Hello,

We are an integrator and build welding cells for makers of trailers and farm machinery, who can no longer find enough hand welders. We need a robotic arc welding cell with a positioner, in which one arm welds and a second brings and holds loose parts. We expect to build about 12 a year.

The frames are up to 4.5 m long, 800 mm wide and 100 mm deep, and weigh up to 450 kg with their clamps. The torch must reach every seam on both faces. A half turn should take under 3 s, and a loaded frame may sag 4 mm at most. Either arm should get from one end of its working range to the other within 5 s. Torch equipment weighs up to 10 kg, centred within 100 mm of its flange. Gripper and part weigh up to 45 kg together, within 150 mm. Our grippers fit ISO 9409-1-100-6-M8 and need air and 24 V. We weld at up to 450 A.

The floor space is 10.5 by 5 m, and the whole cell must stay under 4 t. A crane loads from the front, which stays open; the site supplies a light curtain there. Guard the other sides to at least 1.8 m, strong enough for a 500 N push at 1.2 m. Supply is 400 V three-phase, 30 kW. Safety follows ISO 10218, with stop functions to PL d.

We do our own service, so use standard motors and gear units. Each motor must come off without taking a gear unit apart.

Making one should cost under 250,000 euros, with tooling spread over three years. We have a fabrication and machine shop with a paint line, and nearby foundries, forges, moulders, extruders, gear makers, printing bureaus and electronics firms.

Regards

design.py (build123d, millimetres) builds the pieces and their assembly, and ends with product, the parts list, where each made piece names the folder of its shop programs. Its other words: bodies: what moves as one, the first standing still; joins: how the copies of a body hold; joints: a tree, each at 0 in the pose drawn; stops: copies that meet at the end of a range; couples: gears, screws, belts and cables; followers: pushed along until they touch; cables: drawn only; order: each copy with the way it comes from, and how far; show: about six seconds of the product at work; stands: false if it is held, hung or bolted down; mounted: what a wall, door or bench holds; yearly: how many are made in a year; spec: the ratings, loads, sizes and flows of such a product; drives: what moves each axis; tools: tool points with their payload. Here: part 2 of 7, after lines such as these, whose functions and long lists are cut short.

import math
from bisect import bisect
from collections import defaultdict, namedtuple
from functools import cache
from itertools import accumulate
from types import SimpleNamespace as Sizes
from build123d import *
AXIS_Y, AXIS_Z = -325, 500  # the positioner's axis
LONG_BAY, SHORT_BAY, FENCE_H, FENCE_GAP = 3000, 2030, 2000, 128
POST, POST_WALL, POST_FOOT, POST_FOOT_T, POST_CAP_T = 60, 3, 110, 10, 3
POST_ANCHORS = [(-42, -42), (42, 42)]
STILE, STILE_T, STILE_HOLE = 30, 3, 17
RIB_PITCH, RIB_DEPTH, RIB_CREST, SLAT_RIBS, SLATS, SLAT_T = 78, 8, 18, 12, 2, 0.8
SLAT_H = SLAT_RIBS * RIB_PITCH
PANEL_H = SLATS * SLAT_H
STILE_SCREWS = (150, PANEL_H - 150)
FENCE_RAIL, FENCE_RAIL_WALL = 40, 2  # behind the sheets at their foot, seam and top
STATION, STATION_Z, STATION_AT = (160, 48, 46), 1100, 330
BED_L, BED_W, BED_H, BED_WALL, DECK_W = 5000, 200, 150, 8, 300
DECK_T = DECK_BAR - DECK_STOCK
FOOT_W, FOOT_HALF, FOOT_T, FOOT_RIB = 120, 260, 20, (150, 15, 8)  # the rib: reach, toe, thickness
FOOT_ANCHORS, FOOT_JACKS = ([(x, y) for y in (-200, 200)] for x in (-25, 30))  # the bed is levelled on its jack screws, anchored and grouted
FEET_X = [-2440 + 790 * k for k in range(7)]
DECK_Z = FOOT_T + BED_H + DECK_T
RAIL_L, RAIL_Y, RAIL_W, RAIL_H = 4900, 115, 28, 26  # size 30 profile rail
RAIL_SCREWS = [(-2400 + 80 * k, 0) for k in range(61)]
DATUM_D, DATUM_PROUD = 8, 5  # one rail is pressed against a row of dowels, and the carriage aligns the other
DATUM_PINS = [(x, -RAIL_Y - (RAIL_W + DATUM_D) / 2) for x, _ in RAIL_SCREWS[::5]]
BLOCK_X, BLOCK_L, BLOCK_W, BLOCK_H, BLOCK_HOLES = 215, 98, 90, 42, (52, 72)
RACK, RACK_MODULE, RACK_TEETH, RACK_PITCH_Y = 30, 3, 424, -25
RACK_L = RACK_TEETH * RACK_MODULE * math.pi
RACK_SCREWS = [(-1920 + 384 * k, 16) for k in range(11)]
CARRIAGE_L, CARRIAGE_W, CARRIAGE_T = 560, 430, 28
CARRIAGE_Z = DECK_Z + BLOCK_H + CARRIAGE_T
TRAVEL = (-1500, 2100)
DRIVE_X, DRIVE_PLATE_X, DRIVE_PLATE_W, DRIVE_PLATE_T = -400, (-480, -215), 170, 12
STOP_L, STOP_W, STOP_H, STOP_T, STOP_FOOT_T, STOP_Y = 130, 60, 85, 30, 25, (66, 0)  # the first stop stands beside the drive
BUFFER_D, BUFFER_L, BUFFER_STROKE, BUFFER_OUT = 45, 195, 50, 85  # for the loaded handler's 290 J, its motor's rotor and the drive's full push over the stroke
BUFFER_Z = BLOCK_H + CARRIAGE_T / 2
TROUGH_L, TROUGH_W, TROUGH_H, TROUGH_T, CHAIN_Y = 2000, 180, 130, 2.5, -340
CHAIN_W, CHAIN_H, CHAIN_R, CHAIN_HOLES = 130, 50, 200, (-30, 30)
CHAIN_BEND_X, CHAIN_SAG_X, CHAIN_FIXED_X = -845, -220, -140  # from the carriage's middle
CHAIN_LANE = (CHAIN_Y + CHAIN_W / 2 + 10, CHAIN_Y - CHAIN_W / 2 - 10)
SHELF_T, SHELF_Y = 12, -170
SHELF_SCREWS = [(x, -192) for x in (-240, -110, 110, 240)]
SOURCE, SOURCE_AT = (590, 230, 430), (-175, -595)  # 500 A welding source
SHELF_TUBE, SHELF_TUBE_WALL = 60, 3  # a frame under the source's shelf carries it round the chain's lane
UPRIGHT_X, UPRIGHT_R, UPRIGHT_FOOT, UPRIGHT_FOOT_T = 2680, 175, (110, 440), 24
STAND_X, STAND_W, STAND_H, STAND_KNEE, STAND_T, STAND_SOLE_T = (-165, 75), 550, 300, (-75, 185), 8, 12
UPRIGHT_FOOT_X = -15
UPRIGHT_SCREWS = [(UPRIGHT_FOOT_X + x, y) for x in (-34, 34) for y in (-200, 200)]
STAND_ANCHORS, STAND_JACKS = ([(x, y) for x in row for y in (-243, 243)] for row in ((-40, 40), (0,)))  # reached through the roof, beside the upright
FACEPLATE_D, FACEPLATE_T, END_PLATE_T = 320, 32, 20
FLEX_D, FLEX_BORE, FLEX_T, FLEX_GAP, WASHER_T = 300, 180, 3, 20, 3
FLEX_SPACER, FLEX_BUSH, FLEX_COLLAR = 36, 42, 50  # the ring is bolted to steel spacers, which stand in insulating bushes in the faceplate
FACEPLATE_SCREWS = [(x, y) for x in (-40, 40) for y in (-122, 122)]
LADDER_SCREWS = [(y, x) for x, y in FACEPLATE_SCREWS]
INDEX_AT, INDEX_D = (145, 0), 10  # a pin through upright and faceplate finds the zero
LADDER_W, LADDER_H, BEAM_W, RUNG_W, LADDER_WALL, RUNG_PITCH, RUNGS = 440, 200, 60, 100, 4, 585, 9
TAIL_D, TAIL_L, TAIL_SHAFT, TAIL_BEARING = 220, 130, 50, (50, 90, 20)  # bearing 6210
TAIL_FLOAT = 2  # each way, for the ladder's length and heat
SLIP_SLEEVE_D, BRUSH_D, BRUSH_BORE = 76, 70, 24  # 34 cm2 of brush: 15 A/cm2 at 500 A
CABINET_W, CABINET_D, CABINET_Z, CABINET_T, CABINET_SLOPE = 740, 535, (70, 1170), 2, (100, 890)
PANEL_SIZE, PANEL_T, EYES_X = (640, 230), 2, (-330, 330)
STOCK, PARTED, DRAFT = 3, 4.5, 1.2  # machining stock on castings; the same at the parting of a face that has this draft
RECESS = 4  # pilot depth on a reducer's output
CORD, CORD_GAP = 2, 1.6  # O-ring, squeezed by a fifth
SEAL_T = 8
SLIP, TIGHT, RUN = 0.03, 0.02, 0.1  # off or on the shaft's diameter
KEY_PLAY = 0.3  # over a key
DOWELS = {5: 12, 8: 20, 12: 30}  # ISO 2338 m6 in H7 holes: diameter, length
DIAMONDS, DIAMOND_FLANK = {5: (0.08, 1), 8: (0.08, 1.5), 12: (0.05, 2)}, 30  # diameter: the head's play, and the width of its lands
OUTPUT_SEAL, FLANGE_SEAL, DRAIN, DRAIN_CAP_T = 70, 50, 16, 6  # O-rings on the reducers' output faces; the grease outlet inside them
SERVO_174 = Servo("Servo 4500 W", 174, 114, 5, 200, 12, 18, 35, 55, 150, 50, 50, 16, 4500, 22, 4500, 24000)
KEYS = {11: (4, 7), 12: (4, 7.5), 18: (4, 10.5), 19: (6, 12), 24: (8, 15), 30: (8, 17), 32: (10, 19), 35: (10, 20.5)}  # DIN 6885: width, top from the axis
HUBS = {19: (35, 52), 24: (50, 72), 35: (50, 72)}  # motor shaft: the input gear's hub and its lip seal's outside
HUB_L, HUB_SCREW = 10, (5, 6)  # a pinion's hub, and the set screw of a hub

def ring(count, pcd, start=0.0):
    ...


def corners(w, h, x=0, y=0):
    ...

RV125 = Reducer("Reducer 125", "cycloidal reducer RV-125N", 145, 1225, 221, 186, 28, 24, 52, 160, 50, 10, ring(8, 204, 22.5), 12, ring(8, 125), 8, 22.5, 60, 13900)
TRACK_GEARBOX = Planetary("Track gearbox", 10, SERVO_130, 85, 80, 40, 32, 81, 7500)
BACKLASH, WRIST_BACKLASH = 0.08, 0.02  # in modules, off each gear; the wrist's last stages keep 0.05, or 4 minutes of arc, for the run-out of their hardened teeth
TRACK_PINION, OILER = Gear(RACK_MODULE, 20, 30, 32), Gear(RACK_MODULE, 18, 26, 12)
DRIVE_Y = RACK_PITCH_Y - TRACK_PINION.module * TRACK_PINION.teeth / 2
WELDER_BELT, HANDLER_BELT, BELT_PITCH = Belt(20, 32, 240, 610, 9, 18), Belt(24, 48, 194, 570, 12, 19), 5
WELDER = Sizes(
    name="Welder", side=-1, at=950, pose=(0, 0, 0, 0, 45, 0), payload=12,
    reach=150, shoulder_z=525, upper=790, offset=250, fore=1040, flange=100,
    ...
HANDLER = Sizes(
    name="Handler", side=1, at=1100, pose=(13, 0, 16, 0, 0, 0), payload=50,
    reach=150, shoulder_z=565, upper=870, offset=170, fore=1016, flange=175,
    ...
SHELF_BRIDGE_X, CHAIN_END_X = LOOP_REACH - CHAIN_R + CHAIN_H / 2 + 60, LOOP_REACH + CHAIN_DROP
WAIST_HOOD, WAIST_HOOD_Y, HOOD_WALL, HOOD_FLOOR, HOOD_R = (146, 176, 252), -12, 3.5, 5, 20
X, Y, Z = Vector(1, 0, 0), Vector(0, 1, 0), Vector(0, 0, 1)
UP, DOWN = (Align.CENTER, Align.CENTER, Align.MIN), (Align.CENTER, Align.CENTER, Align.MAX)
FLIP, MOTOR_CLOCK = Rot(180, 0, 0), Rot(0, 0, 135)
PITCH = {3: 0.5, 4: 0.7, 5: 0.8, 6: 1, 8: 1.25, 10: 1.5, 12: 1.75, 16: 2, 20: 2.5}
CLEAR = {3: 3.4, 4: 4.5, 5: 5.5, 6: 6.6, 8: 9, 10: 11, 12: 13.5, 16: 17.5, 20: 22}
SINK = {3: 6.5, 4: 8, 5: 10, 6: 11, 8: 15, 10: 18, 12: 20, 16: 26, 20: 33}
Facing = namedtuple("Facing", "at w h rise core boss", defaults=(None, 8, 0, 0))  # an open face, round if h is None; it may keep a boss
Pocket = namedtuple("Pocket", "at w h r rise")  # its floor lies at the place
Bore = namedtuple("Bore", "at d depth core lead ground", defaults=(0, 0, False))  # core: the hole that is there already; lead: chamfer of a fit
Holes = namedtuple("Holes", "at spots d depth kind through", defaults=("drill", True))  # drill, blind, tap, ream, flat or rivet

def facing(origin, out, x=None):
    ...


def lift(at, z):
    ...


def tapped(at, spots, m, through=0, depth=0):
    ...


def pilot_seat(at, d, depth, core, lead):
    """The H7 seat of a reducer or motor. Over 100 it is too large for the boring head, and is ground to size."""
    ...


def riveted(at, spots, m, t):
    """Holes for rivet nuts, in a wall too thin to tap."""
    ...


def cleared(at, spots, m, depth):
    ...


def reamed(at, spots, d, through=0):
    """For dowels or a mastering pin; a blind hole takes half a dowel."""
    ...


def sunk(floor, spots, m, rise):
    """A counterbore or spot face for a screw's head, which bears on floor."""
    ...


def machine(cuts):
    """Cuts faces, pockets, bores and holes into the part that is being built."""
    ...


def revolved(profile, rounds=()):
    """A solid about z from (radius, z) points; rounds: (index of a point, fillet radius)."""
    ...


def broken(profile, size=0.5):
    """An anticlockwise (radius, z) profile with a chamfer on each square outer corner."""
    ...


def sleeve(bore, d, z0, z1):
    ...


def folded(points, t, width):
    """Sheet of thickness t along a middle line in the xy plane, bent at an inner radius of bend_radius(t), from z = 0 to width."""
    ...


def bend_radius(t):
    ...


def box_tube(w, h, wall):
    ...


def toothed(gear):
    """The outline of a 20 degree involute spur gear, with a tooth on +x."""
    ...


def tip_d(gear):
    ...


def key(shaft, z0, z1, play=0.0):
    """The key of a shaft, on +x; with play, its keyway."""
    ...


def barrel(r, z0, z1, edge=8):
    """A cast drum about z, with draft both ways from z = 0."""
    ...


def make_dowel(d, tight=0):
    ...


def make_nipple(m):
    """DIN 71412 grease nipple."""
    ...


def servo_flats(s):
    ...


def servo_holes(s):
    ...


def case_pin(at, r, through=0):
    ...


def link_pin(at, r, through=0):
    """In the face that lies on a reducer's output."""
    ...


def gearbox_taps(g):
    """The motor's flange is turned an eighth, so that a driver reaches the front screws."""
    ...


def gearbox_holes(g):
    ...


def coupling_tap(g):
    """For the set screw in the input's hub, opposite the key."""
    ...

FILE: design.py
def make_gearbox_case(g):
    """Planetary gearhead: output flange at z = 0, motor flange behind."""
    s = g.servo
    with BuildPart() as part:
        with BuildSketch():
            Rectangle(s.side, s.side)
            Circle(s.pcd / 2 + 1.2 * s.screw, mode=Mode.INTERSECT)
        extrude(amount=-s.flange)
        Cylinder(servo_flats(s) / 2, g.length, align=DOWN)
        with BuildSketch(Plane.XY.offset(-g.length)):
            Rectangle(s.side, s.side, rotation=45)
            Circle(s.pcd / 2 + 1.2 * s.screw, mode=Mode.INTERSECT)
        extrude(amount=3 * s.screw + 2)
        Cylinder((g.pilot - SLIP) / 2, g.nose, align=UP)
        add(revolved([(0, -g.length), (s.pilot / 2, -g.length), (s.pilot / 2, s.nose + 1 - g.length), (0.3 * s.side + 0.1, s.nose + 1 - g.length), (0.3 * s.side + 0.1, -4.9),
                      ((g.shaft + RUN) / 2, -4.9), ((g.shaft + RUN) / 2, g.nose), (0, g.nose)]), mode=Mode.SUBTRACT)
        add(revolved(sleeve(s.shaft + 2 * coupling_tap(g).depth + RUN, 0.6 * s.side + 1, s.nose + 1 - g.length, -20.1)))
        machine([cleared(Pos(), gearbox_holes(g), s.screw, s.flange), gearbox_taps(g), Holes(MOTOR_CLOCK * lift(coupling_tap(g).at, s.side / 2), [(0, 0)], 6, s.side / 2)])
    return part.part


def make_gearbox_output(g):
    r = (g.shaft - SLIP) / 2
    with BuildPart() as part:
        add(revolved([(0, -20), (0.3 * g.servo.side, -20), (0.3 * g.servo.side, -5), (r, -5), (r, g.reach - 0.5), (r - 0.5, g.reach), (0, g.reach)]))
        add(key(g.shaft, g.nose + 3, g.reach - 1))
    return part.part


def make_gearbox_input(g):
    s, r, hub = g.servo, g.servo.shaft / 2, g.servo.shaft / 2 + coupling_tap(g).depth
    with BuildPart() as part:
        add(revolved([(r, s.nose + 2 - g.length), (hub, s.nose + 2 - g.length), (hub, -20.5), (0, -20.5), (0, s.reach + 0.5 - g.length), (r, s.reach + 0.5 - g.length)]))
        add(key(s.shaft, -g.length, s.reach - g.length, KEY_PLAY), mode=Mode.SUBTRACT)
        machine([coupling_tap(g)])
    return part.part


def pulley_r(teeth):
    return teeth * BELT_PITCH / (2 * math.pi) - 0.57


def make_pulley(teeth, width, shaft, flanged):
    """The small pulley's flanges guide the belt; the large one has none, so that the belt slides on."""
    with BuildPart() as part:
        Cylinder(pulley_r(teeth), width + 3, align=UP)
        with PolarLocations(pulley_r(teeth) - 0.6, teeth):
            Cylinder(1.5, width + 3, align=UP, mode=Mode.SUBTRACT)
        if flanged:
            with Locations((0, 0, 0), (0, 0, width + 2)):
                Cylinder(pulley_r(teeth) + 2.5, 1, align=UP)
        Hole(shaft / 2)
        add(key(shaft, 0, width + 3, KEY_PLAY), mode=Mode.SUBTRACT)
    return part.part


def make_belt(belt):
    """The belt's back, from the large pulley at the origin to the small one on -x."""
    lean = math.asin((pulley_r(belt.large) - pulley_r(belt.small)) / belt.span)
    with BuildPart() as part:
        with BuildSketch():
            for back, mode in ((1.7, Mode.ADD), (0, Mode.SUBTRACT)):
                large, small = pulley_r(belt.large) + back, pulley_r(belt.small) + back
                touch = lambda x, r, side: (x - r * math.sin(lean), side * r * math.cos(lean))
                with BuildLine():
                    ThreePointArc(touch(0, large, -1), (large, 0), touch(0, large, 1))
                    Line(touch(0, large, 1), touch(-belt.span, small, 1))
                    ThreePointArc(touch(-belt.span, small, 1), (-belt.span - small, 0), touch(-belt.span, small, -1))
                    Line(touch(-belt.span, small, -1), touch(0, large, -1))
                make_face(mode=mode)
        extrude(amount=belt.width)
    return part.part


def make_unit(size, cuts=(), r=4):
    """A boxed unit that stands on z = 0."""
    with BuildPart() as part:
        with BuildSketch():
            RectangleRounded(size[0], size[1], r)
        extrude(amount=size[2])
        machine(cuts)
    return part.part


def ears(size):
    return [(-size[0] / 2 - 8, 0), (size[0] / 2 + 8, 0)]


def make_eared_unit(size, m=5):
    """A boxed unit with two fixing ears."""
    with BuildPart() as part:
        add(make_unit(size))
        with BuildSketch():
            SlotOverall(size[0] + 32, 16)
        extrude(amount=3)
        machine([cleared(Pos(0, 0, 3), ears(size), m, 3)])
    return part.part


# ---------------------------------------------------------------- Fence
POST_L = FENCE_H - POST_FOOT_T - POST_CAP_T
POST_FACES = {"End post": (0,), "Line post": (0, 180), "Corner post": (0, 90)}
POST_STATION = riveted(facing((-POST / 2, 0, STATION_Z - POST_FOOT_T), -X, -Z), ears(STATION), 5, POST_WALL)


def post_cuts(name):
    stiles = [riveted(Rot(0, 0, a) * facing((POST / 2, 0, FENCE_GAP - POST_FOOT_T), X), [(0, z) for z in STILE_SCREWS], 6, POST_WALL) for a in POST_FACES[name]]
    return stiles + [POST_STATION] * (name == "End post")


def post(name):
    with BuildPart() as part:
        extrude(box_tube(POST, POST, POST_WALL), POST_L)
        machine(post_cuts(name))
    return part.part


def make_end_post():
    return post("End post")


def make_line_post():
    return post("Line post")


def make_corner_post():
    return post("Corner post")


def make_post_foot():
    with BuildPart() as part:
        with BuildSketch():
            RectangleRounded(POST_FOOT + 6, POST_FOOT + 6, 8)
            with Locations(*POST_ANCHORS):
                Circle(CLEAR[10] / 2, mode=Mode.SUBTRACT)
            Circle(6, mode=Mode.SUBTRACT)  # drain
        extrude(amount=POST_FOOT_T)
    return part.part


def make_post_cap():
    with BuildPart() as part:
        with BuildSketch():
            RectangleRounded(POST, POST, 2 * POST_WALL)
        extrude(amount=POST_CAP_T)
        with BuildSketch():
            RectangleRounded(POST - 2 * POST_WALL, POST - 2 * POST_WALL, POST_WALL)
            RectangleRounded(POST - 2 * POST_WALL - 4, POST - 2 * POST_WALL - 4, 1, mode=Mode.SUBTRACT)
        extrude(amount=-16)
    return part.part


STILE_CUTS = [cleared(facing((STILE_T, STILE_HOLE, 0), X), [(0, z) for z in STILE_SCREWS], 6, STILE_T)]


def make_stile():
    with BuildPart() as part:
        with BuildSketch():
            Polygon((0, 0), (STILE, 0), (STILE, STILE_T), (STILE_T, STILE_T), (STILE_T, STILE), (0, STILE), align=None)
        extrude(amount=PANEL_H)
        machine(STILE_CUTS)
    return part.part


SLAT_LINE = [(0.2, 0), *(((k + 0.5) * RIB_PITCH + u, v) for k in range(SLAT_RIBS)
                         for u, v in ((-RIB_CREST / 2 - RIB_DEPTH, 0), (-RIB_CREST / 2, RIB_DEPTH), (RIB_CREST / 2, RIB_DEPTH), (RIB_CREST / 2 + RIB_DEPTH, 0))), (SLAT_H - 0.2, 0)]


def slat(bay):
    """Profiled sheet as it is sold, cut to the bay; two widths make a panel."""
    with BuildPart() as part:
        add(folded(SLAT_LINE, SLAT_T, slat_length(bay)))
    return part.part


def slat_length(bay):
    return bay - POST - 8


def make_long_fence_sheet():
    return slat(LONG_BAY)


def make_short_fence_sheet():
    return slat(SHORT_BAY)


def fence_rail_length(bay):
    return bay - POST - 2 * STILE


def fence_rail(bay, cuts=()):
    with BuildPart() as part:
        extrude(box_tube(FENCE_RAIL, FENCE_RAIL, FENCE_RAIL_WALL), fence_rail_length(bay))
        machine(cuts)
    return part.part


def make_long_fence_rail():
    return fence_rail(LONG_BAY)


def make_short_fence_rail():
    return fence_rail(SHORT_BAY)


STATION_CUTS = [riveted(facing((FENCE_RAIL / 2, 0, STATION_AT), X, Z), ears(STATION), 5, FENCE_RAIL_WALL)]


def make_station_rail():
    return fence_rail(SHORT_BAY, STATION_CUTS)


def make_station(*buttons):
    """A button box; buttons: (x, diameter, height)."""
    with BuildPart() as part:
        add(make_eared_unit(STATION))
        for x, d, high in buttons:
            add(Pos(x, 0, STATION[2]) * make_button(d, high))
    return part.part


# ---------------------------------------------------------------- Track
# Each buffer meets the carriage's edge square on; both blocks have their foot toward -x
BUFFER_X = (TRAVEL[0] - CARRIAGE_L / 2, TRAVEL[1] + CARRIAGE_L / 2)
STOP_X = (BUFFER_X[0] - BUFFER_OUT, BUFFER_X[1] + BUFFER_OUT + STOP_T)
STOP_SCREWS, STOP_GRIP = [(x, y) for x in (55, 110) for y in (-16, 16)], 18  # their heads are sunk, clear of the buffer
# The switch sees a dog for the last 100 of the travel; from full speed the drive stops in 50
SWITCH_AT, SWITCH_GAP, DOG, DOG_SCREWS, DOG_GRIP = (-305, 15), 2, (120, 20, 32), [(-40, 0), (40, 0)], 20
DOG_X = (TRAVEL[0] + SWITCH_AT[0] + 40, TRAVEL[1] + SWITCH_AT[0] - 40)
TROUGH_Y = CHAIN_Y + TROUGH_W / 2 - 14


def make_bed_tube():
    with BuildPart() as part:
        extrude(Plane.YZ * box_tube(BED_W, BED_H, BED_WALL), BED_L / 2, both=True)
    return part.part


DATUM_HOLES, TRACK_MASTER = reamed(Pos(), DATUM_PINS, DATUM_D, DECK_T), [(255, 45)]  # the carriage is pinned at the middle of the bed
# The welded bed is straightened, its deck ground flat from end to end and then drilled; the rail seats stay bare
DECK_CUTS = [tapped(Pos(), [(x, y) for x, _ in RAIL_SCREWS for y in (-RAIL_Y, RAIL_Y)], 8, DECK_T),
             tapped(Pos(), [(x, RACK_PITCH_Y + y) for x, y in RACK_SCREWS], 8, DECK_T),
             tapped(Pos(), [(x0 - x, y0 + y) for x0, y0 in zip(STOP_X, STOP_Y) for x, y in STOP_SCREWS], 12, DECK_T), DATUM_HOLES, reamed(Pos(), TRACK_MASTER, INDEX_D, DECK_T),
             tapped(Pos(), [(x0 + x, SWITCH_AT[1]) for x0 in DOG_X for x, _ in DOG_SCREWS], 6, DECK_T)]


def make_bed_deck():
    with BuildPart() as part:
        Box(BED_L, DECK_W, DECK_T, align=DOWN)
        machine(DECK_CUTS)
    return part.part


FOOT_CUTS = [tapped(Pos(0, 0, FOOT_T), FOOT_JACKS, 16, FOOT_T)]
TROUGH_FOOT_CUTS = [*FOOT_CUTS, tapped(Pos(0, 0, FOOT_T), [(0, TROUGH_Y)], 6, FOOT_T)]


def foot(reach, cuts):
    with BuildPart() as part:
        with BuildSketch():
            with Locations((0, (FOOT_HALF - reach) / 2)):
                RectangleRounded(FOOT_W, FOOT_HALF + reach, 10)
            with Locations(*FOOT_ANCHORS):
                Circle(10, mode=Mode.SUBTRACT)
        extrude(amount=FOOT_T)
        machine(cuts)
    return part.part


def make_end_foot():
    return foot(FOOT_HALF, FOOT_CUTS)


def make_foot_rib():
    """Stands on an end foot, against the tube and under the deck."""
    reach, toe, t = FOOT_RIB
    with BuildPart() as part:
        with BuildSketch():
            Polygon((0, 0), (reach, 0), (reach, toe), ((DECK_W - BED_W) / 2, BED_H), (0, BED_H), align=None)
        extrude(amount=t)
    return part.part


def make_trough_foot():
    return foot(TROUGH_W / 2 - CHAIN_Y + 10, TROUGH_FOOT_CUTS)


def make_rail():
    with BuildPart() as part:
        add(rail_section(RAIL_L, 0))
        machine([cleared(Pos(0, 0, RAIL_H), RAIL_SCREWS, 8, RAIL_H), sunk(Pos(0, 0, RAIL_H - 11), RAIL_SCREWS, 8, 11)])
    return part.part


def rail_section(length, play):
    half = [(RAIL_W / 2 + play, 0), (RAIL_W / 2 + play, 9), (RAIL_W / 2 - 4 + play, 13), (RAIL_W / 2 - 4 + play, 16), (RAIL_W / 2 + play, 20), (RAIL_W / 2 + play, RAIL_H + play)]
    with BuildPart() as part:
        with BuildSketch(Plane.YZ):
            Polygon(*half, *[(-y, z) for y, z in half[::-1]], align=None)
        extrude(amount=length / 2, both=True)
    return part.part


BLOCK_TAPS = tapped(Pos(0, 0, BLOCK_H), corners(*BLOCK_HOLES), 10, depth=18)


def make_block():
    with BuildPart() as part:
        with Locations((0, 0, BLOCK_H)):
            Box(BLOCK_L - 26, BLOCK_W, 24, align=DOWN)
        with Locations((0, 0, 6)):
            Box(BLOCK_L, 60, BLOCK_H - 7, align=UP)
        add(rail_section(BLOCK_L, RUN / 2), mode=Mode.SUBTRACT)
        machine([BLOCK_TAPS])
    return part.part


RACK_CUTS = [cleared(Pos(0, 0, RACK), RACK_SCREWS, 8, RACK)]


def make_rack():
    """The pitch line lies along x; each end is the middle of a tooth."""
    m, slope = RACK_MODULE, math.tan(math.radians(20))
    half = m * (math.pi / 4 + BACKLASH / 2)
    gap = [(-half - m * slope, -m), (1.25 * m * slope - half, 1.25 * m), (half - 1.25 * m * slope, 1.25 * m), (half + m * slope, -m)]
    teeth = [(x + (k + 0.5) * m * math.pi - RACK_L / 2, y) for k in range(RACK_TEETH) for x, y in gap]
    with BuildPart() as part:
        with BuildSketch():
            Polygon((-RACK_L / 2, -m), *teeth, (RACK_L / 2, -m), (RACK_L / 2, RACK - m), (-RACK_L / 2, RACK - m), align=None)
        extrude(amount=RACK)
        machine(RACK_CUTS)
    return part.part


def gear_profile(gear):
    return broken(sleeve(gear.bore, tip_d(gear), 0, gear.width))


def spur(gear, profile, keyed=False, cuts=()):
    with BuildPart() as part:
        add(revolved(profile))
        extrude(Pos(0, 0, -50) * toothed(gear), 100, dir=Z, mode=Mode.INTERSECT)
        if keyed:
            add(key(gear.bore, -50, 50, KEY_PLAY), mode=Mode.SUBTRACT)
        machine(cuts)
    return part.part


def hub_r(gear):
    return KEYS[gear.bore][1] + HUB_SCREW[1]


def hub_profile(gear):
    """A pinion that hangs on an upright shaft has a hub, with a set screw on the key."""
    return broken([(gear.bore / 2, -HUB_L), (hub_r(gear), -HUB_L), (hub_r(gear), 0), *sleeve(gear.bore, tip_d(gear), 0, gear.width)[1:]])


def hub_tap(gear):
    return tapped(facing((hub_r(gear), 0, -HUB_L / 2), X), [(0, 0)], *HUB_SCREW)


def make_track_pinion():
    return spur(TRACK_PINION, hub_profile(TRACK_PINION), True, [hub_tap(TRACK_PINION)])


STOP_CUTS = [Pocket(Pos(STOP_T + STOP_L / 2, 0, STOP_FOOT_T), STOP_L, STOP_W + 30, 11, STOP_H - STOP_FOOT_T), cleared(Pos(0, 0, STOP_FOOT_T), STOP_SCREWS, 12, STOP_FOOT_T), sunk(Pos(0, 0, STOP_GRIP), STOP_SCREWS, 12, STOP_FOOT_T - STOP_GRIP),
             Bore(facing((0, 0, BUFFER_Z), -X), BUFFER_D + 0.5, STOP_T + 1)]


def make_stop_block():
    with BuildPart() as part:
        Box(STOP_L, STOP_W, STOP_H, align=(Align.MIN, Align.CENTER, Align.MIN))
        machine(STOP_CUTS)
    return part.part


BUFFER_BODY = -BUFFER_STROKE - 16


def make_buffer():
    """Hydraulic safety shock absorber, with its nose at z = 0."""
    with BuildPart() as part:
        add(revolved(broken([(0, -BUFFER_L), (BUFFER_D / 2, -BUFFER_L), (BUFFER_D / 2, BUFFER_BODY), (7, BUFFER_BODY), (7, -14), (17.5, -14), (17.5, 0), (0, 0)], 1)))
    return part.part


BLOCKS = corners(2 * BLOCK_X, 2 * RAIL_Y)
BLOCK_SCREWS = [p for x, y in BLOCKS for p in corners(*BLOCK_HOLES, x, y)]
BLOCK_GRIP = 14
DRIVE_SCREWS = [(x, DRIVE_Y + y) for x, y in ((-265, -62), (-265, 10), (-265, 65), (-232, 40))]
CARRIAGE_CUTS = [cleared(Pos(), BLOCK_SCREWS, 10, CARRIAGE_T), sunk(Pos(0, 0, BLOCK_GRIP - CARRIAGE_T), BLOCK_SCREWS, 10, CARRIAGE_T - BLOCK_GRIP),
                 tapped(Pos(), DRIVE_SCREWS, 10, CARRIAGE_T), tapped(Pos(), SHELF_SCREWS, 10, CARRIAGE_T)]


BASE_PIN, BASE_PIN_AT = 12, (-50, 10)  # from a base's front left bolt, and opposite


def make_diamond_pin(d):
    """Only its shank holds it, so that is p6, in an H7 hole. The head is relieved along x."""
    play, land = DIAMONDS[d]
    head, r, slope = DOWELS[d] / 2, (d - play) / 2, math.tan(math.radians(DIAMOND_FLANK))
    waist = land / 2 + slope * math.sqrt(r ** 2 - land ** 2 / 4)
    with BuildPart() as part:
        with BuildSketch(Plane.XY.offset(head)):
            Polygon((waist, 0), (0, waist / slope), (-waist, 0), (0, -waist / slope), align=None)
            Circle(r, mode=Mode.INTERSECT)
        extrude(amount=head)
        Cylinder((d + TIGHT) / 2, head, align=UP)
        add(make_dowel(d, TIGHT), mode=Mode.INTERSECT)
    return part.part


def base_pins(arm):
    return [tuple(side * (arm.bolts / 2 + u) for u in BASE_PIN_AT) for side in (1, -1)]


def carriage_pins(arm):
    return reamed(Rot(0, 0, 90), base_pins(arm), BASE_PIN, CARRIAGE_T)


def carriage_cuts(arm):
    return [*CARRIAGE_CUTS, carriage_pins(arm), reamed(Pos(), TRACK_MASTER, INDEX_D, CARRIAGE_T), tapped(Pos(), corners(arm.bolts, arm.bolts), arm.bolt, CARRIAGE_T)]


def carriage(arm):
    with BuildPart() as part:
        Box(CARRIAGE_L, CARRIAGE_W, CARRIAGE_T, align=DOWN)
        machine(carriage_cuts(arm))
    return part.part


def make_welder_carriage():
    return carriage(WELDER)


def make_handler_carriage():
    return carriage(HANDLER)


OILER_AT, OILER_Z = (-315, RACK_PITCH_Y - OILER.module * OILER.teeth / 2), DECK_Z + RACK - 1 - CARRIAGE_Z
DRIVE_PLATE_CUTS = [Holes(Pos(DRIVE_X, DRIVE_Y, DRIVE_PLATE_T), [(0, 0)], TRACK_GEARBOX.pilot, DRIVE_PLATE_T, "ream"), tapped(Pos(DRIVE_X, DRIVE_Y, DRIVE_PLATE_T), gearbox_holes(TRACK_GEARBOX), 8, DRIVE_PLATE_T),
                    tapped(Pos(0, 0, DRIVE_PLATE_T), [OILER_AT], 12, DRIVE_PLATE_T), Holes(Pos(0, 0, DRIVE_PLATE_T), [SWITCH_AT], 12.5, DRIVE_PLATE_T)]


def make_drive_plate():
    """Its wide screw holes let the pinion's mesh be set."""
    with BuildPart() as part:
        with BuildSketch():
            with Locations((sum(DRIVE_PLATE_X) / 2, DRIVE_Y)):
                RectangleRounded(DRIVE_PLATE_X[1] - DRIVE_PLATE_X[0], DRIVE_PLATE_W, 8)
            with Locations(*DRIVE_SCREWS):
                Circle(6, mode=Mode.SUBTRACT)
        extrude(amount=DRIVE_PLATE_T)
        machine(DRIVE_PLATE_CUTS)
    return part.part


def make_oiler():
    """The hollow stud that feeds the felt wheel from its nipple; z = 0 is the drive plate's underside."""
    r, low, high = (OILER.bore - RUN) / 2, OILER_Z - OILER.width - RUN, OILER_Z + RUN
    with BuildPart() as part:
        add(revolved([(0, low - 2), (10, low - 2), (10, low), (r, low), (r, high), (9, high), (9, 0), (6, 0), (6, DRIVE_PLATE_T), (0, DRIVE_PLATE_T)]))
        add(Pos(0, 0, DRIVE_PLATE_T) * make_nipple(6))
    return part.part


def make_oiler_wheel():
    return spur(OILER, gear_profile(OILER))


def make_limit_switch():
    """Inductive switch M12x1 with its face at z = 0; its two nuts set the gap."""
    with BuildPart() as part:
        add(revolved([(0, 0), (6, 0), (6, SWITCH_L), (5, SWITCH_L), (5, SWITCH_L + 10), (0, SWITCH_L + 10)]))
    return part.part


SWITCH_L, SWITCH_Z = 60, DECK_Z + DOG[2] + SWITCH_GAP - CARRIAGE_Z
DOG_CUTS = [cleared(Pos(0, 0, DOG[2]), DOG_SCREWS, 6, DOG[2]), sunk(Pos(0, 0, DOG_GRIP), DOG_SCREWS, 6, DOG[2] - DOG_GRIP)]


def make_limit_dog():
    with BuildPart() as part:
        Box(*DOG, align=UP)
        machine(DOG_CUTS)
    return part.part


CHAIN_END_SCREWS = [(CHAIN_END_X, CHAIN_Y + y) for y in CHAIN_HOLES]
SOURCE_SCREWS = corners(500, 160)
SHELF_EARTH, SHELF_NECK_X = (CHAIN_END_X - 70, -256), SHELF_BRIDGE_X + 120
SHELF_CUTS = [tapped(Pos(0, 0, SHELF_T), CHAIN_END_SCREWS, 6, SHELF_T), tapped(Pos(0, 0, SHELF_T), [SHELF_EARTH], 5, SHELF_T)]


def shelf(x0, x1, y, neck_y, holes):
    """A strip under the carriage and a wing from x0 to x1, out to y, with the chain's lane open between them up to the bridge."""
    (inner, outer), end = CHAIN_LANE, CHAIN_END_X + 20
    with BuildPart() as part:
        with BuildSketch() as outline:
            Polygon((-CARRIAGE_L / 2, SHELF_Y), (-CARRIAGE_L / 2, inner), (SHELF_BRIDGE_X, inner), (SHELF_BRIDGE_X, outer), (x0, outer), (x0, y), (x1, y),
                    (SHELF_NECK_X, neck_y), (SHELF_NECK_X, outer), (end, outer), (end, SHELF_Y), align=None)
            fillet(outline.vertices(), 12)
            with Locations(*SHELF_SCREWS, *holes):
                Circle(CLEAR[10] / 2, mode=Mode.SUBTRACT)
        extrude(amount=SHELF_T)
        machine(SHELF_CUTS)
    return part.part


def make_chain_shelf():
    return shelf(-450, -20, -540, -470, [])

def make_source_shelf():
    x, y = SOURCE_AT
    return shelf(x - SOURCE[0] / 2, x + SOURCE[0] / 2, y - SOURCE[1] / 2, y - SHELF_TUBE, [(x + u, y + v) for u, v in SOURCE_SCREWS])


SHELF_BEAMS_Y = (CHAIN_LANE[0] + SHELF_TUBE / 2, SOURCE_AT[1])
SHELF_BEAM_L, SHELF_TIE_L = SHELF_NECK_X + CARRIAGE_L / 2, SHELF_BEAMS_Y[0] - SHELF_BEAMS_Y[1] - SHELF_TUBE


def shelf_tube(length):
    with BuildPart() as part:
        extrude(box_tube(SHELF_TUBE, SHELF_TUBE, SHELF_TUBE_WALL), length)
    return part.part


def make_shelf_beam():
    return shelf_tube(SHELF_BEAM_L)


def make_shelf_tie():
    return shelf_tube(SHELF_TIE_L)


TROUGH_LINE = [(-(TROUGH_W - TROUGH_T) / 2, TROUGH_H), (-(TROUGH_W - TROUGH_T) / 2, TROUGH_T / 2), ((TROUGH_W - TROUGH_T) / 2, TROUGH_T / 2), ((TROUGH_W - TROUGH_T) / 2, TROUGH_H)]
CHAIN_FIXED_SCREWS = [(CHAIN_FIXED_X, CHAIN_Y + y) for y in CHAIN_HOLES]
JUNCTION, JUNCTION_X = (160, 120, 90), 1250  # where the floor leads meet the drag chain's


TROUGH_EARTH = (JUNCTION_X - 140, CHAIN_Y + 50)


def trough_cuts(x0):
    """The holes in the floor of the length that starts at x0; the section's x is the track's y, and its z the track's x."""
    floor = facing((0, TROUGH_T, 0), Y, Z)
    spots = lambda points: [(x - x0, y - CHAIN_Y) for x, y in points if 0 < x - x0 < TROUGH_L]
    fixed = [(arm.at + x, y) for arm in (WELDER, HANDLER) for x, y in CHAIN_FIXED_SCREWS] + [(JUNCTION_X + x, CHAIN_Y) for x, _ in ears(JUNCTION)] + [TROUGH_EARTH]
    return [cleared(floor, spots([(x, TROUGH_Y) for x in FEET_X[1:-1]]), 6, TROUGH_T), *([riveted(floor, spots(fixed), 5, TROUGH_T)] if spots(fixed) else [])]


def trough(x0):
    with BuildPart() as part:
        add(folded(TROUGH_LINE, TROUGH_T, TROUGH_L))
        machine(trough_cuts(x0))
    return part.part


def make_plain_trough():
    return trough(-TROUGH_L)


def make_feed_trough():
    return trough(0)


CHAIN_LOW, CHAIN_HIGH = FOOT_T + TROUGH_T + CHAIN_H / 2, CARRIAGE_Z - CARRIAGE_T + CHAIN_H / 2
BRACKET_FOOT, BRACKET_PIN, CHAIN_PITCH, CHAIN_SIDE, CHAIN_BAR, CHAIN_BACK_R = 4, 48, 56, 8, 20, 250
CHAIN_PINS = [(CHAIN_FIXED_X - BRACKET_PIN, CHAIN_LOW), (CHAIN_END_X - BRACKET_PIN, CHAIN_HIGH)]
CHAIN_FALL = [(CHAIN_BEND_X + 190, CHAIN_LOW + 2 * CHAIN_R), (CHAIN_SAG_X, CHAIN_HIGH)]


def chain(keep):
    """Its links bend back as well, down to the lowered moving end. They are drawn as two runs: what lies in the trough, and what rises out of it"""
    with BuildLine() as line:
        Line(CHAIN_PINS[0], (CHAIN_BEND_X, CHAIN_LOW))
        CenterArc((CHAIN_BEND_X, CHAIN_LOW + CHAIN_R), CHAIN_R, 90, 180)
        FilletPolyline((CHAIN_BEND_X, CHAIN_LOW + 2 * CHAIN_R), *CHAIN_FALL, CHAIN_PINS[1], radius=CHAIN_BACK_R)
    path = line.wire()
    links = round(path.length / CHAIN_PITCH)
    pins = [Pos(path @ (k / links)) * Rot(0, 0, path.tangent_angle_at(k / links)) for k in range(links + 1)]
    with BuildPart() as part:
        with BuildSketch(Plane.XZ):
            trace(path, CHAIN_H)
            with Locations(*CHAIN_PINS):
                Circle(CHAIN_H / 2 - 1, mode=Mode.SUBTRACT)
        extrude(amount=CHAIN_W / 2, both=True)
        with BuildSketch(Plane.XZ):
            trace(path, CHAIN_H - 2 * BRACKET_FOOT)
            with Locations(*pins):
                Rectangle(CHAIN_PITCH - CHAIN_BAR, CHAIN_H + 10)
        extrude(amount=CHAIN_W / 2 - CHAIN_SIDE, both=True, mode=Mode.SUBTRACT)
        with BuildSketch(Plane.XZ.offset(CHAIN_W / 2), Plane.XZ.offset(-CHAIN_W / 2)):
            with Locations(*pins[1:-1]):
                Circle(CHAIN_H / 2 - 5)
        extrude(amount=1, both=True, mode=Mode.SUBTRACT)
        split(bisect_by=Plane.XY.offset(FOOT_T + TROUGH_H), keep=keep)
    return part.part


def make_chain_run():
    return chain(Keep.BOTTOM)


def make_chain_loop():
    return chain(Keep.TOP)


def make_chain_bracket(m):
    """End link of the drag chain with its strain relief; the screws stand at x = 0, and the chain leaves toward -x."""
    with BuildPart() as part:
        with BuildSketch(Plane.XZ.offset(-CHAIN_W / 2), Plane.XZ.offset(CHAIN_W / 2 - CHAIN_SIDE)):
            with Locations((-BRACKET_PIN, CHAIN_H / 2)):
                Circle(CHAIN_H / 2 - 1)
                Rectangle(36, CHAIN_H, align=(Align.MIN, Align.CENTER))
        extrude(amount=CHAIN_SIDE)
        with Locations((-12, 0)):
            Box(48, CHAIN_W, BRACKET_FOOT, align=UP)
        with Locations((-26, 0, CHAIN_H)):
            Box(20, CHAIN_W, BRACKET_FOOT, align=DOWN)
        machine([cleared(Pos(0, 0, BRACKET_FOOT), [(0, y) for y in CHAIN_HOLES], m, BRACKET_FOOT)])
    return part.part


SOURCE_TAPS = tapped(FLIP, SOURCE_SCREWS, 10)


def make_source_case():
    with BuildPart() as part:
        add(make_unit((SOURCE[0] - 80, SOURCE[1], SOURCE[2] - 60), [SOURCE_TAPS], 6))
    return part.part


def make_source_frame():
    """The black end frames and the lid with its handles."""
    length, width, high = SOURCE
    with BuildPart() as part:
        with BuildSketch(Plane.XZ):
            Polygon((-length / 2, 0), (length / 2, 0), (length / 2, high - 70), (length / 2 - 80, high), (80 - length / 2, high), (-length / 2, high - 70), align=None)
        extrude(amount=width / 2, both=True)
        fillet(part.edges().filter_by(lambda e: e.center().Z > 1), 10)
        Box(length - 80, width, high - 60, align=UP, mode=Mode.SUBTRACT)
        with Locations((0, 0, high - 45)):
            Box(length - 200, width - 60, 50, align=UP, mode=Mode.SUBTRACT)
        with Locations(*[(side * length / 2, 0, 60 + 22 * k) for side in (-1, 1) for k in range(6)]):
            Box(16, width - 70, 10, mode=Mode.SUBTRACT)
    return part.part


# ---------------------------------------------------------------- Positioner
STAND_BACK, STAND_ROOF = STAND_X[0] + STAND_T / 2, STAND_H - STAND_T / 2
STAND_LINE = [(STAND_X[1], STAND_ROOF), (STAND_KNEE[0] - 10, STAND_ROOF), (STAND_BACK, STAND_KNEE[1]), (STAND_BACK, STAND_SOLE_T)]
STAND_INSIDE = STAND_W - 2 * STAND_T
STAND_TOP = facing((0, STAND_H, STAND_INSIDE / 2), Y, X)
STAND_CUTS = [cleared(STAND_TOP, UPRIGHT_SCREWS, 12, STAND_T), Holes(STAND_TOP, STAND_ANCHORS, 36, STAND_T), Holes(STAND_TOP, STAND_JACKS, 12, STAND_T)]


def make_stand_shell():
    with BuildPart() as part:
        add(folded(STAND_LINE, STAND_T, STAND_INSIDE))
        machine(STAND_CUTS)
    return part.part


def make_stand_side():
    with BuildPart() as part:
        with BuildSketch() as outline:
            Polygon((STAND_X[0], 0), (STAND_X[1], 0), (STAND_X[1], STAND_H), (STAND_KNEE[0] - 12, STAND_H), (STAND_X[0], STAND_KNEE[1] + 1), align=None)
            fillet(outline.vertices().filter_by(lambda v: v.Y > 1 and v.X < 0), bend_radius(STAND_T) + STAND_T)
        extrude(amount=STAND_T)
    return part.part


def make_stand_front():
    with BuildPart() as part:
        Box(STAND_INSIDE, STAND_H - STAND_T - STAND_SOLE_T, STAND_T, align=(Align.CENTER, Align.MIN, Align.MIN))
    return part.part


STAND_SOLE_CUTS = [tapped(Pos(0, 0, STAND_SOLE_T), STAND_JACKS, 16, STAND_SOLE_T)]


def make_stand_sole():
    with BuildPart() as part:
        with BuildSketch():
            with Locations((sum(STAND_X) / 2, 0)):
                Rectangle(STAND_X[1] - STAND_X[0], STAND_INSIDE)
            with Locations(*STAND_ANCHORS):
                Circle(10, mode=Mode.SUBTRACT)
        extrude(amount=STAND_SOLE_T)
        machine(STAND_SOLE_CUTS)
    return part.part


def drive_back(seat, r):
    return lift(seat * FLIP, r.wall)


def nipple_spot(r, s):
    """Beside the motor, over the gear cavity, where there is room."""
    radius = r.pilot / 2 - 11
    return [(0, radius)] if radius > s.side / 2 + 6 else []


def spot_face(at, d, rise, core=0):
    return Bore(lift(at, rise), d, rise, core)


def drive_cuts(seat, r, s, face_d, rise=8, pad=None, sunken=False):
    """What a housing needs for a reducer on one face and its motor on the other. pad: x, width and height of a hood's seat round the motor; sunken: the casting rises beside both faces."""
    back, (hub, seal) = drive_back(seat, r), HUBS[s.shaft]
    step = s.nose + CORD_GAP
    grease = [sunk(back, nipple_spot(r, s), 6, 6), tapped(back, nipple_spot(r, s), 6, depth=8), Holes(back, nipple_spot(r, s), 5, r.wall - r.back - CORD_GAP)] if nipple_spot(r, s) else []
    motor_face = Pocket(back * Pos(pad[0], 0), *pad[1:], HOOD_R, rise) if pad else spot_face(back, s.pcd + 2.4 * s.screw + 4, rise, hub) if sunken else Facing(back, face_d, rise=rise)
    return [spot_face(seat, face_d, min(rise, 30), r.pilot - 8) if sunken else Facing(seat, face_d), pilot_seat(seat, r.pilot, r.back + CORD_GAP, hub, 0.8), tapped(seat, r.case_holes, r.case_m), case_pin(seat, r),
            motor_face, pilot_seat(back, s.pilot, step, hub, 0.5), Bore(lift(back, -step), seal, SEAL_T + 1, hub, 0.5), Bore(lift(back, -step), seal - 6, r.wall - r.back - step, hub),
            tapped(back, servo_holes(s), s.screw), *grease]


def side_inlet(r, at, z, m, radius, d):
    """Where a motor covers the gear cavity, grease comes from a nipple on the rim, at, by a radial hole at height z to a hole of d in the cavity's floor"""
    floor, rim, core = -r.back - CORD_GAP, facing((*at, z), Vector(at).normalized()), m - PITCH[m]
    return [Holes(Pos(0, 0, floor), [tuple(Vector(at).normalized() * radius)[:2]], d, floor - z + d / 2, "blind", False),
            tapped(rim, [(0, 0)], m, depth=m + 2), Holes(rim, [(0, 0)], core, Vector(at).length - radius - 2)]


def drive_core(seat, r, s):
    hub, room, floor = HUBS[s.shaft][0] / 2, r.pilot / 2 - STOCK, STOCK - r.back - CORD_GAP
    return seat * revolved([(0, -r.wall - 30), (hub - 1.5, -r.wall - 30), (hub, -r.wall), (hub, floor), (room, floor), (room, STOCK), (room - 1, 30), (0, 30)])


# The upright lies with the axis on z, +z toward the ladder, and its foot toward -y.
UPRIGHT_DROP = AXIS_Z - STAND_H
UPRIGHT_MID, UPRIGHT_T = -RV125.wall / 2, 40
UPRIGHT_SOLE = facing((0, -UPRIGHT_DROP, 0), -Y, Z)
UPRIGHT_CUTS = [Facing(UPRIGHT_SOLE * Pos(UPRIGHT_FOOT_X, 0), UPRIGHT_FOOT[0] + 10, UPRIGHT_FOOT[1] + 10), cleared(UPRIGHT_SOLE, UPRIGHT_SCREWS, 12, UPRIGHT_FOOT_T),
                *(Pocket(facing((x, UPRIGHT_FOOT_T + 11 - UPRIGHT_DROP, UPRIGHT_FOOT_X - way), Z * way), 60, 30, 11, 58) for x in (-208, 208) for way in (-1, 1)),
                *drive_cuts(Pos(), RV125, SERVO_174, 250), Holes(Pos(0, 0, UPRIGHT_MID + UPRIGHT_T / 2), [INDEX_AT], INDEX_D, UPRIGHT_T, "ream")]
UPRIGHT_INLET = side_inlet(RV125, (0, UPRIGHT_R), -38, 10, 80, 12)


def upright_body():
    foot, sole = UPRIGHT_FOOT, -UPRIGHT_DROP - STOCK - 2
    with BuildPart() as part:
        with BuildSketch(Plane.XY.offset(UPRIGHT_MID)):
            Circle(UPRIGHT_R)
            Rectangle(2 * UPRIGHT_R, UPRIGHT_DROP - 5, align=(Align.CENTER, Align.MAX))
        extrude(amount=UPRIGHT_T / 2, both=True, taper=3)
        add(Pos(0, 0, UPRIGHT_MID) * barrel(122, UPRIGHT_MID - STOCK, STOCK - UPRIGHT_MID, 4))
        with BuildSketch(Plane.XY.offset(UPRIGHT_MID)) as sole_plate:
            with Locations((0, sole)):
                Rectangle(foot[1], UPRIGHT_FOOT_T + STOCK + 2, align=(Align.CENTER, Align.MIN))
        extrude(sole_plate.sketch, UPRIGHT_FOOT_X + foot[0] / 2 - UPRIGHT_MID, dir=Z, taper=1.5)
        extrude(sole_plate.sketch, foot[0] / 2 - UPRIGHT_FOOT_X + UPRIGHT_MID, dir=-Z, taper=1.5)
    return part.part


def upright_cores():
    return [drive_core(Pos(), RV125, SERVO_174)]


def casting(outer, cores, cuts):
    with BuildPart() as part:
        add(outer)
        for core in cores:
            add(core, mode=Mode.SUBTRACT)
        machine(cuts)
    return part.part


def make_upright():
    return casting(upright_body(), upright_cores(), UPRIGHT_CUTS + UPRIGHT_INLET)


FACEPLATE_GRIP = 14
FACEPLATE_CUTS = [Facing(FLIP, FACEPLATE_D + 10, rise=2), pilot_seat(FLIP, RV125.out_d, RECESS, 0, 0.8), Bore(lift(FLIP, -RECESS), OUTPUT_SEAL, CORD_GAP), Facing(Pos(0, 0, FACEPLATE_T), FACEPLATE_D + 10, rise=2),
                  Holes(Pos(0, 0, FACEPLATE_T), [(0, 0)], DRAIN, FACEPLATE_T - RECESS - CORD_GAP), Holes(Pos(0, 0, FACEPLATE_T), [INDEX_AT], INDEX_D, FACEPLATE_T, "ream"),
                  cleared(Pos(0, 0, FACEPLATE_T), RV125.out_holes, 12, FACEPLATE_T - RECESS), sunk(Pos(0, 0, RECESS + FACEPLATE_GRIP), RV125.out_holes, 12, FACEPLATE_T - RECESS - FACEPLATE_GRIP),
                  link_pin(lift(FLIP, -RECESS), RV125), Holes(Pos(0, 0, FACEPLATE_T), FACEPLATE_SCREWS, FLEX_BUSH, FACEPLATE_T)]


def make_faceplate():
    with BuildPart() as part:
        Cylinder(FACEPLATE_D / 2, FACEPLATE_T, align=UP)
        machine(FACEPLATE_CUTS)
    return part.part


# The tail housing stands on the upright's outer face, z = 0, and runs outward.
TAIL_SEATS = (24, TAIL_L - TAIL_BEARING[2] - 22)
TAIL_CAP_SCREWS, TAIL_GRIP = ring(4, 120), 40
TAIL_PROFILE = broken([(TAIL_BEARING[1] / 2, -SERVO_174.nose), ((SERVO_174.pilot - RUN) / 2, -SERVO_174.nose), ((SERVO_174.pilot - RUN) / 2, 0), (TAIL_D / 2 + 3, 0), (TAIL_D / 2 + 3, TAIL_GRIP - 20),
                       (TAIL_D / 2 - 22, TAIL_GRIP - 20), (TAIL_D / 2 - 22, TAIL_L), (TAIL_BEARING[1] / 2, TAIL_L),
                       *((r, TAIL_SEATS[1] - TAIL_FLOAT) for r in (TAIL_BEARING[1] / 2, 40)), *((r, TAIL_SEATS[0] + TAIL_FLOAT) for r in (40, TAIL_BEARING[1] / 2))], 0.8)
TAIL_CUTS = [cleared(Pos(0, 0, TAIL_GRIP - 20), servo_holes(SERVO_174), 12, TAIL_GRIP - 20), tapped(Pos(0, 0, TAIL_L), TAIL_CAP_SCREWS, 6)]


def turned(profile, cuts=()):
    with BuildPart() as part:
        add(revolved(profile))
        machine(cuts)
    return part.part


def make_tail_housing():
    return turned(TAIL_PROFILE, TAIL_CUTS)


SPINDLE_FACE = -RV125.wall - RV125.out_z
SPINDLE_STEP, SPINDLE_NOSE = TAIL_SEATS[1] + TAIL_BEARING[2], 40
SPINDLE_END = SPINDLE_STEP + 6
SPINDLE_PROFILE = broken([(0, SPINDLE_FACE), ((RV125.out_d - RUN) / 2, SPINDLE_FACE), ((RV125.out_d - RUN) / 2, SPINDLE_FACE + 46), (30, SPINDLE_FACE + 46), (30, TAIL_SEATS[0] - TAIL_BEARING[2]),
                          (TAIL_SHAFT / 2, TAIL_SEATS[0] - TAIL_BEARING[2]), (TAIL_SHAFT / 2, SPINDLE_STEP), ((SPINDLE_NOSE - SLIP) / 2, SPINDLE_STEP), ((SPINDLE_NOSE - SLIP) / 2, SPINDLE_END), (0, SPINDLE_END)], 0.8)
# The welding current passes from a bare pad on the ladder by a copper braid, over the coupling, to a bare flat on the spindle. The pad's second hole is for the work's lead
BRAID_W, BRAID_T, BRAID_END, EARTH_PAD, PAD_HOLES = 25, 5, 12, (76, 50, 16), [(-20, 0), (20, 0)]
SPINDLE_LAND = facing((0, 3 - RV125.out_d / 2, SPINDLE_FACE + 37), -Y)
SPINDLE_FLAT = Pocket(Pos(0, SPINDLE_LAND.position.Y - 12, SPINDLE_FACE + 47) * FLIP, 70, 24, 11, 47)
SPINDLE_CUTS = [tapped(lift(FLIP, -SPINDLE_FACE), RV125.out_holes, 12), tapped(Pos(0, 0, SPINDLE_END), [(0, 0)], 12), tapped(SPINDLE_LAND, [(0, 0)], 10)]


def make_tail_spindle():
    return turned(SPINDLE_PROFILE, [SPINDLE_FLAT, *SPINDLE_CUTS])


BEARING_SPACER_PROFILE = broken(sleeve(TAIL_SHAFT + RUN, 60, *TAIL_SEATS))


def make_bearing_spacer():
    return turned(BEARING_SPACER_PROFILE)


SLIP_GRIP, SLIP_FACE = 7, SPINDLE_END + 20
SLIP_SLEEVE_PROFILE = broken([(SPINDLE_NOSE / 2, SPINDLE_STEP + RUN), (30, SPINDLE_STEP + RUN), (30, SPINDLE_STEP + 4), (SLIP_SLEEVE_D / 2, SPINDLE_STEP + 4), (SLIP_SLEEVE_D / 2, SLIP_FACE), (SINK[12] / 2, SLIP_FACE),
                              (SINK[12] / 2, SPINDLE_END + SLIP_GRIP), (CLEAR[12] / 2, SPINDLE_END + SLIP_GRIP), (CLEAR[12] / 2, SPINDLE_END), (SPINDLE_NOSE / 2, SPINDLE_END)])


def make_slip_sleeve():
    """Screwed hard onto the spindle's end, outside both bearings, which it keeps on; the brush runs on its face."""
    return turned(SLIP_SLEEVE_PROFILE)


TAIL_CAP_T, TAIL_CAP_BORE, BRUSH_SCREWS, BRUSH_FLANGE, BRUSH_L = 10, 80, ring(4, 92, 45), 8, 48
TAIL_CAP_PROFILE = broken(sleeve(TAIL_CAP_BORE, TAIL_D - 70, 0, TAIL_CAP_T))
TAIL_CAP_CUTS = [cleared(Pos(0, 0, TAIL_CAP_T), TAIL_CAP_SCREWS, 6, TAIL_CAP_T), tapped(Pos(0, 0, TAIL_CAP_T), BRUSH_SCREWS, 5, TAIL_CAP_T)]


def make_tail_cap():
    """Of laminate: it insulates the brush from the housing, so that no current crosses the bearings."""
    return turned(TAIL_CAP_PROFILE, TAIL_CAP_CUTS)


def make_brush():
    """Holder with a sprung ring of copper-graphite brushes and a stud for the return lead; z = 0 lies on the tail cap."""
    tip, pilot = SLIP_FACE - TAIL_L - TAIL_CAP_T, (TAIL_CAP_BORE - 2 * RUN) / 2
    return turned([(BRUSH_BORE / 2, tip), (BRUSH_D / 2, tip), (BRUSH_D / 2, tip / 2), (pilot, tip / 2), (pilot, 0), (52, 0), (52, BRUSH_FLANGE), (36, BRUSH_FLANGE), (36, 30), (6, 30), (6, BRUSH_L),
                   (0, BRUSH_L), (0, 10), (BRUSH_BORE / 2, 10)], [cleared(Pos(0, 0, BRUSH_FLANGE), BRUSH_SCREWS, 5, BRUSH_FLANGE)])


def make_flex_plate():
    with BuildPart() as part:
        with BuildSketch():
            Circle(FLEX_D / 2)
            Circle(FLEX_BORE / 2, mode=Mode.SUBTRACT)
            with Locations(*FACEPLATE_SCREWS, *LADDER_SCREWS):
                Circle(CLEAR[16] / 2, mode=Mode.SUBTRACT)
        extrude(amount=FLEX_T)
    return part.part


SPACER_END = -FACEPLATE_T - WASHER_T - RUN  # from the faceplate's front; it stands proud of the insulating washer
FLEX_SPACER_PROFILE = broken([(CLEAR[16] / 2, SPACER_END), ((FLEX_SPACER - RUN) / 2, SPACER_END), ((FLEX_SPACER - RUN) / 2, WASHER_T), (FLEX_COLLAR / 2, WASHER_T), (FLEX_COLLAR / 2, FLEX_GAP / 2),
                              (FLEX_SPACER / 2, FLEX_GAP / 2), (FLEX_SPACER / 2, FLEX_GAP), (CLEAR[16] / 2, FLEX_GAP)])
FLEX_BUSH_PROFILE = broken([(FLEX_SPACER / 2, 2 * RUN - FACEPLATE_T), ((FLEX_BUSH - RUN) / 2, 2 * RUN - FACEPLATE_T), ((FLEX_BUSH - RUN) / 2, 0), *sleeve(FLEX_SPACER, FLEX_COLLAR, 0, WASHER_T)[1:]])


def make_ladder_spacer():
    """A bolt through it clamps the flex plate steel on steel, so that no preload lies on the laminate."""
    return turned(FLEX_SPACER_PROFILE)


def make_insulating_spacer():
    """A flanged bush, set in epoxy, that keeps the welding current out of bolts and reducer. Its wall bears 7 MPa under the full load's weight, and 48 MPa at peak torque."""
    return turned(FLEX_BUSH_PROFILE)


INSULATOR_PROFILE = broken(sleeve(FLEX_SPACER, FLEX_COLLAR, 0, WASHER_T))


def make_insulating_washer():
    return turned(INSULATOR_PROFILE)


FLEX_L = FLEX_GAP + FLEX_T + WASHER_T
LADDER_HALF = UPRIGHT_X - RV125.out_z + RECESS - FACEPLATE_T - FLEX_L - END_PLATE_T
RUNG_X = [RUNG_W / 2 - LADDER_HALF + RUNG_PITCH * k for k in range(RUNGS)] + [LADDER_HALF - RUNG_W / 2]


def make_ladder_beam():
    with BuildPart() as part:
        extrude(Plane.YZ * box_tube(BEAM_W, LADDER_H, LADDER_WALL), LADDER_HALF, both=True)
    return part.part


RUNG_L = LADDER_W - 2 * BEAM_W
RUNG_CUTS = [Holes(facing((0, -LADDER_H / 2, 0), -Y), [(0, 0)], 6, LADDER_WALL)]  # vent


def make_rung():
    with BuildPart() as part:
        extrude(box_tube(RUNG_W, LADDER_H, LADDER_WALL), RUNG_L / 2, both=True)
        machine(RUNG_CUTS)
    return part.part


END_PLATE_CUTS = [tapped(Pos(0, 0, END_PLATE_T), LADDER_SCREWS, 16, END_PLATE_T)]


def make_end_plate():
    """The heads of the faceplate's screws stand free in its wide holes."""
    with BuildPart() as part:
        with BuildSketch():
            RectangleRounded(LADDER_W, LADDER_H, 2 * LADDER_WALL)
            Circle(FACEPLATE_D / 2)
            with Locations(*FACEPLATE_SCREWS):
                Circle(FLEX_SPACER / 2 + 3, mode=Mode.SUBTRACT)
        extrude(amount=END_PLATE_T)
        machine(END_PLATE_CUTS)
    return part.part


PAD_CUTS = [tapped(Pos(0, 0, EARTH_PAD[2]), PAD_HOLES, 10, EARTH_PAD[2])]


def make_earth_pad():
    """Welded on the last rung, and left bare of paint."""
    with BuildPart() as part:
        Box(*EARTH_PAD, align=UP)
        machine(PAD_CUTS)
    return part.part


# From the tail upright's face along the axis, and above it
BRAID_LANDS = [(-RV125.wall - SPINDLE_LAND.position.Z, -SPINDLE_LAND.position.Y), (UPRIGHT_X - RUNG_X[-1] - PAD_HOLES[1][0], LADDER_H / 2 + EARTH_PAD[2])]
BRAID_CUTS = [cleared(facing((x, y + BRAID_T, BRAID_W / 2), Y), [(0, 0)], 10, BRAID_T) for x, y in BRAID_LANDS]


def make_earth_braid():
    (x0, y0), (x1, y1) = ((x, y + BRAID_T / 2) for x, y in BRAID_LANDS)
    rise, top, fall = RV125.out_z - RECESS - BRAID_T, FACEPLATE_D / 2 + BRAID_T, UPRIGHT_X - LADDER_HALF + 2 * BRAID_T
    with BuildPart() as part:
        add(folded([(x0 - BRAID_END, y0), (rise, y0), (rise, top), (fall, top), (fall, y1), (x1 + BRAID_END, y1)], BRAID_T, BRAID_W))
        machine(BRAID_CUTS)
    return part.part


# ---------------------------------------------------------------- Cabinet: folded pieces have their section's x toward the front and y up
CABINET_IN = CABINET_W - 2 * CABINET_T
ROOF_D = CABINET_D - CABINET_SLOPE[0]
SHELL_LINE = [(CABINET_D, CABINET_Z[0] + CABINET_T / 2), (CABINET_T / 2, CABINET_Z[0] + CABINET_T / 2), (CABINET_T / 2, CABINET_Z[1] - CABINET_T / 2), (ROOF_D - 2, CABINET_Z[1] - CABINET_T / 2)]
CASTORS = corners(CABINET_W - 100, CABINET_D - 100, 0, -CABINET_D / 2)
FASCIA_SCREWS = (-300, 300)
# Two fans blow in through filters low in the back, and the air leaves through two more under the roof, so that the cabinet stands under pressure
FAN, FAN_SCREWS, FILTER, FILTER_SCREWS = (120, 120, 38), corners(105, 105), (150, 150, 20), corners(134, 134)
FANS_AT, OUTLETS_AT = [(-270, 180), (270, 180)], [(-200, 1080), (200, 1080)]
FILTER_GRIP = 6
SHELL_BACK, FAN_SEAT = facing((0, 0, CABINET_IN / 2), -X, Z), facing((CABINET_T, 0, CABINET_IN / 2), X, -Z)
SHELL_EYES = cleared(facing((ROOF_D / 2, CABINET_Z[1], CABINET_IN / 2), Y, Z), [(x, 0) for x in EYES_X], 10, CABINET_T)
# Each kind of lead has a connector of its own, and those of one kind are coded apart; whatever can be live has sockets, not pins
SOCKETS = {"Mains gland": (32, "cable gland M32 with strain relief, for a 22 mm cable"), "Source socket": (40, "round panel socket M40, 400 V 63 A, three poles, earth and bus contacts"),
           "Socket": (36, "round panel socket M36, coded, 40 A motor and brake contacts"), "Motor inlet": (36, "round panel plug M36, coded, 40 A motor and brake contacts"),
           "Axis socket": (25, "round panel socket M25, coded, 40 A motor contacts with brake, encoder and switch contacts"),
           "Signal socket": (20, "round panel connector M20, coded, screened encoder and bus contacts"), "Safety socket": (16, "round panel socket M16, coded, twelve 24 V contacts"),
           "Pendant socket": (25, "round panel socket M25, coded, 24 V, stop, enabling and Ethernet contacts"), "Data socket": (20, "Ethernet panel socket M20 with cap"),
           "Tool socket": (16, "round panel socket M16, coded, 24 V 2 A with three inputs and three outputs"), "Air coupling": (16, "self-sealing bulkhead quick coupling M16 for 8 mm air hose, 10 bar"),
           "Resistor gland": (16, "cable gland M16 with strain relief and screen contact, for a 10 mm cable")}
LEADS = {"left stop": "Safety socket", "data": "Data socket", "welder track": "Axis socket", "welder signal": "Signal socket", "source": "Source socket", "welder motors": "Socket", "positioner": "Axis socket",
         "handler motors": "Socket", "handler signal": "Signal socket", "handler track": "Axis socket", "tool": "Tool socket", "guard": "Safety socket", "mains": "Mains gland", "right stop": "Safety socket",
         "pendant": "Pendant socket"}
CABINET_SOCKETS = {lead: (24 * (k - len(LEADS) // 2), (120, 180, 245)[k % 3]) for k, lead in enumerate(LEADS)}  # seen from the front
MAINS_D = 22
# Each amplifier burns its axes' braking energy in a resistor outside on the back, whose warm air rises between the two outlets
RESISTOR, RESISTORS_X, RESISTOR_Z, RESISTOR_VENTS = (400, 60, 80), (-75, 0, 75), 600, (20, 18)  # the vents: pitch, count
RESISTOR_LEAD, RESISTOR_LEAD_OUT, RESISTOR_GLAND_Z = 10, 65, 270
GLAND_BORES = {"Mains gland": MAINS_D, "Resistor gland": RESISTOR_LEAD}


def make_resistor():
    """Its slotted guard; the enclosed element is not drawn"""
    (_, width, high), (pitch, count) = RESISTOR, RESISTOR_VENTS
    with BuildPart() as part:
        add(make_eared_unit(RESISTOR))
        with BuildSketch(Plane.XY.offset(high)):
            with GridLocations(pitch, 0, count, 1):
                SlotOverall(width - 20, 6, rotation=90)
        extrude(amount=-3, mode=Mode.SUBTRACT)
    return part.part


def make_fan():
    with BuildPart() as part:
        add(make_unit(FAN, [cleared(Pos(0, 0, FAN[2]), FAN_SCREWS, 4, FAN[2])]))
        add(revolved(sleeve(50, FAN[0] - 4, 0, FAN[2])), mode=Mode.SUBTRACT)
        with PolarLocations(FAN[0] / 3, 4):
            Box(FAN[0] / 3 - 2, 4, FAN[2], align=UP)
    return part.part
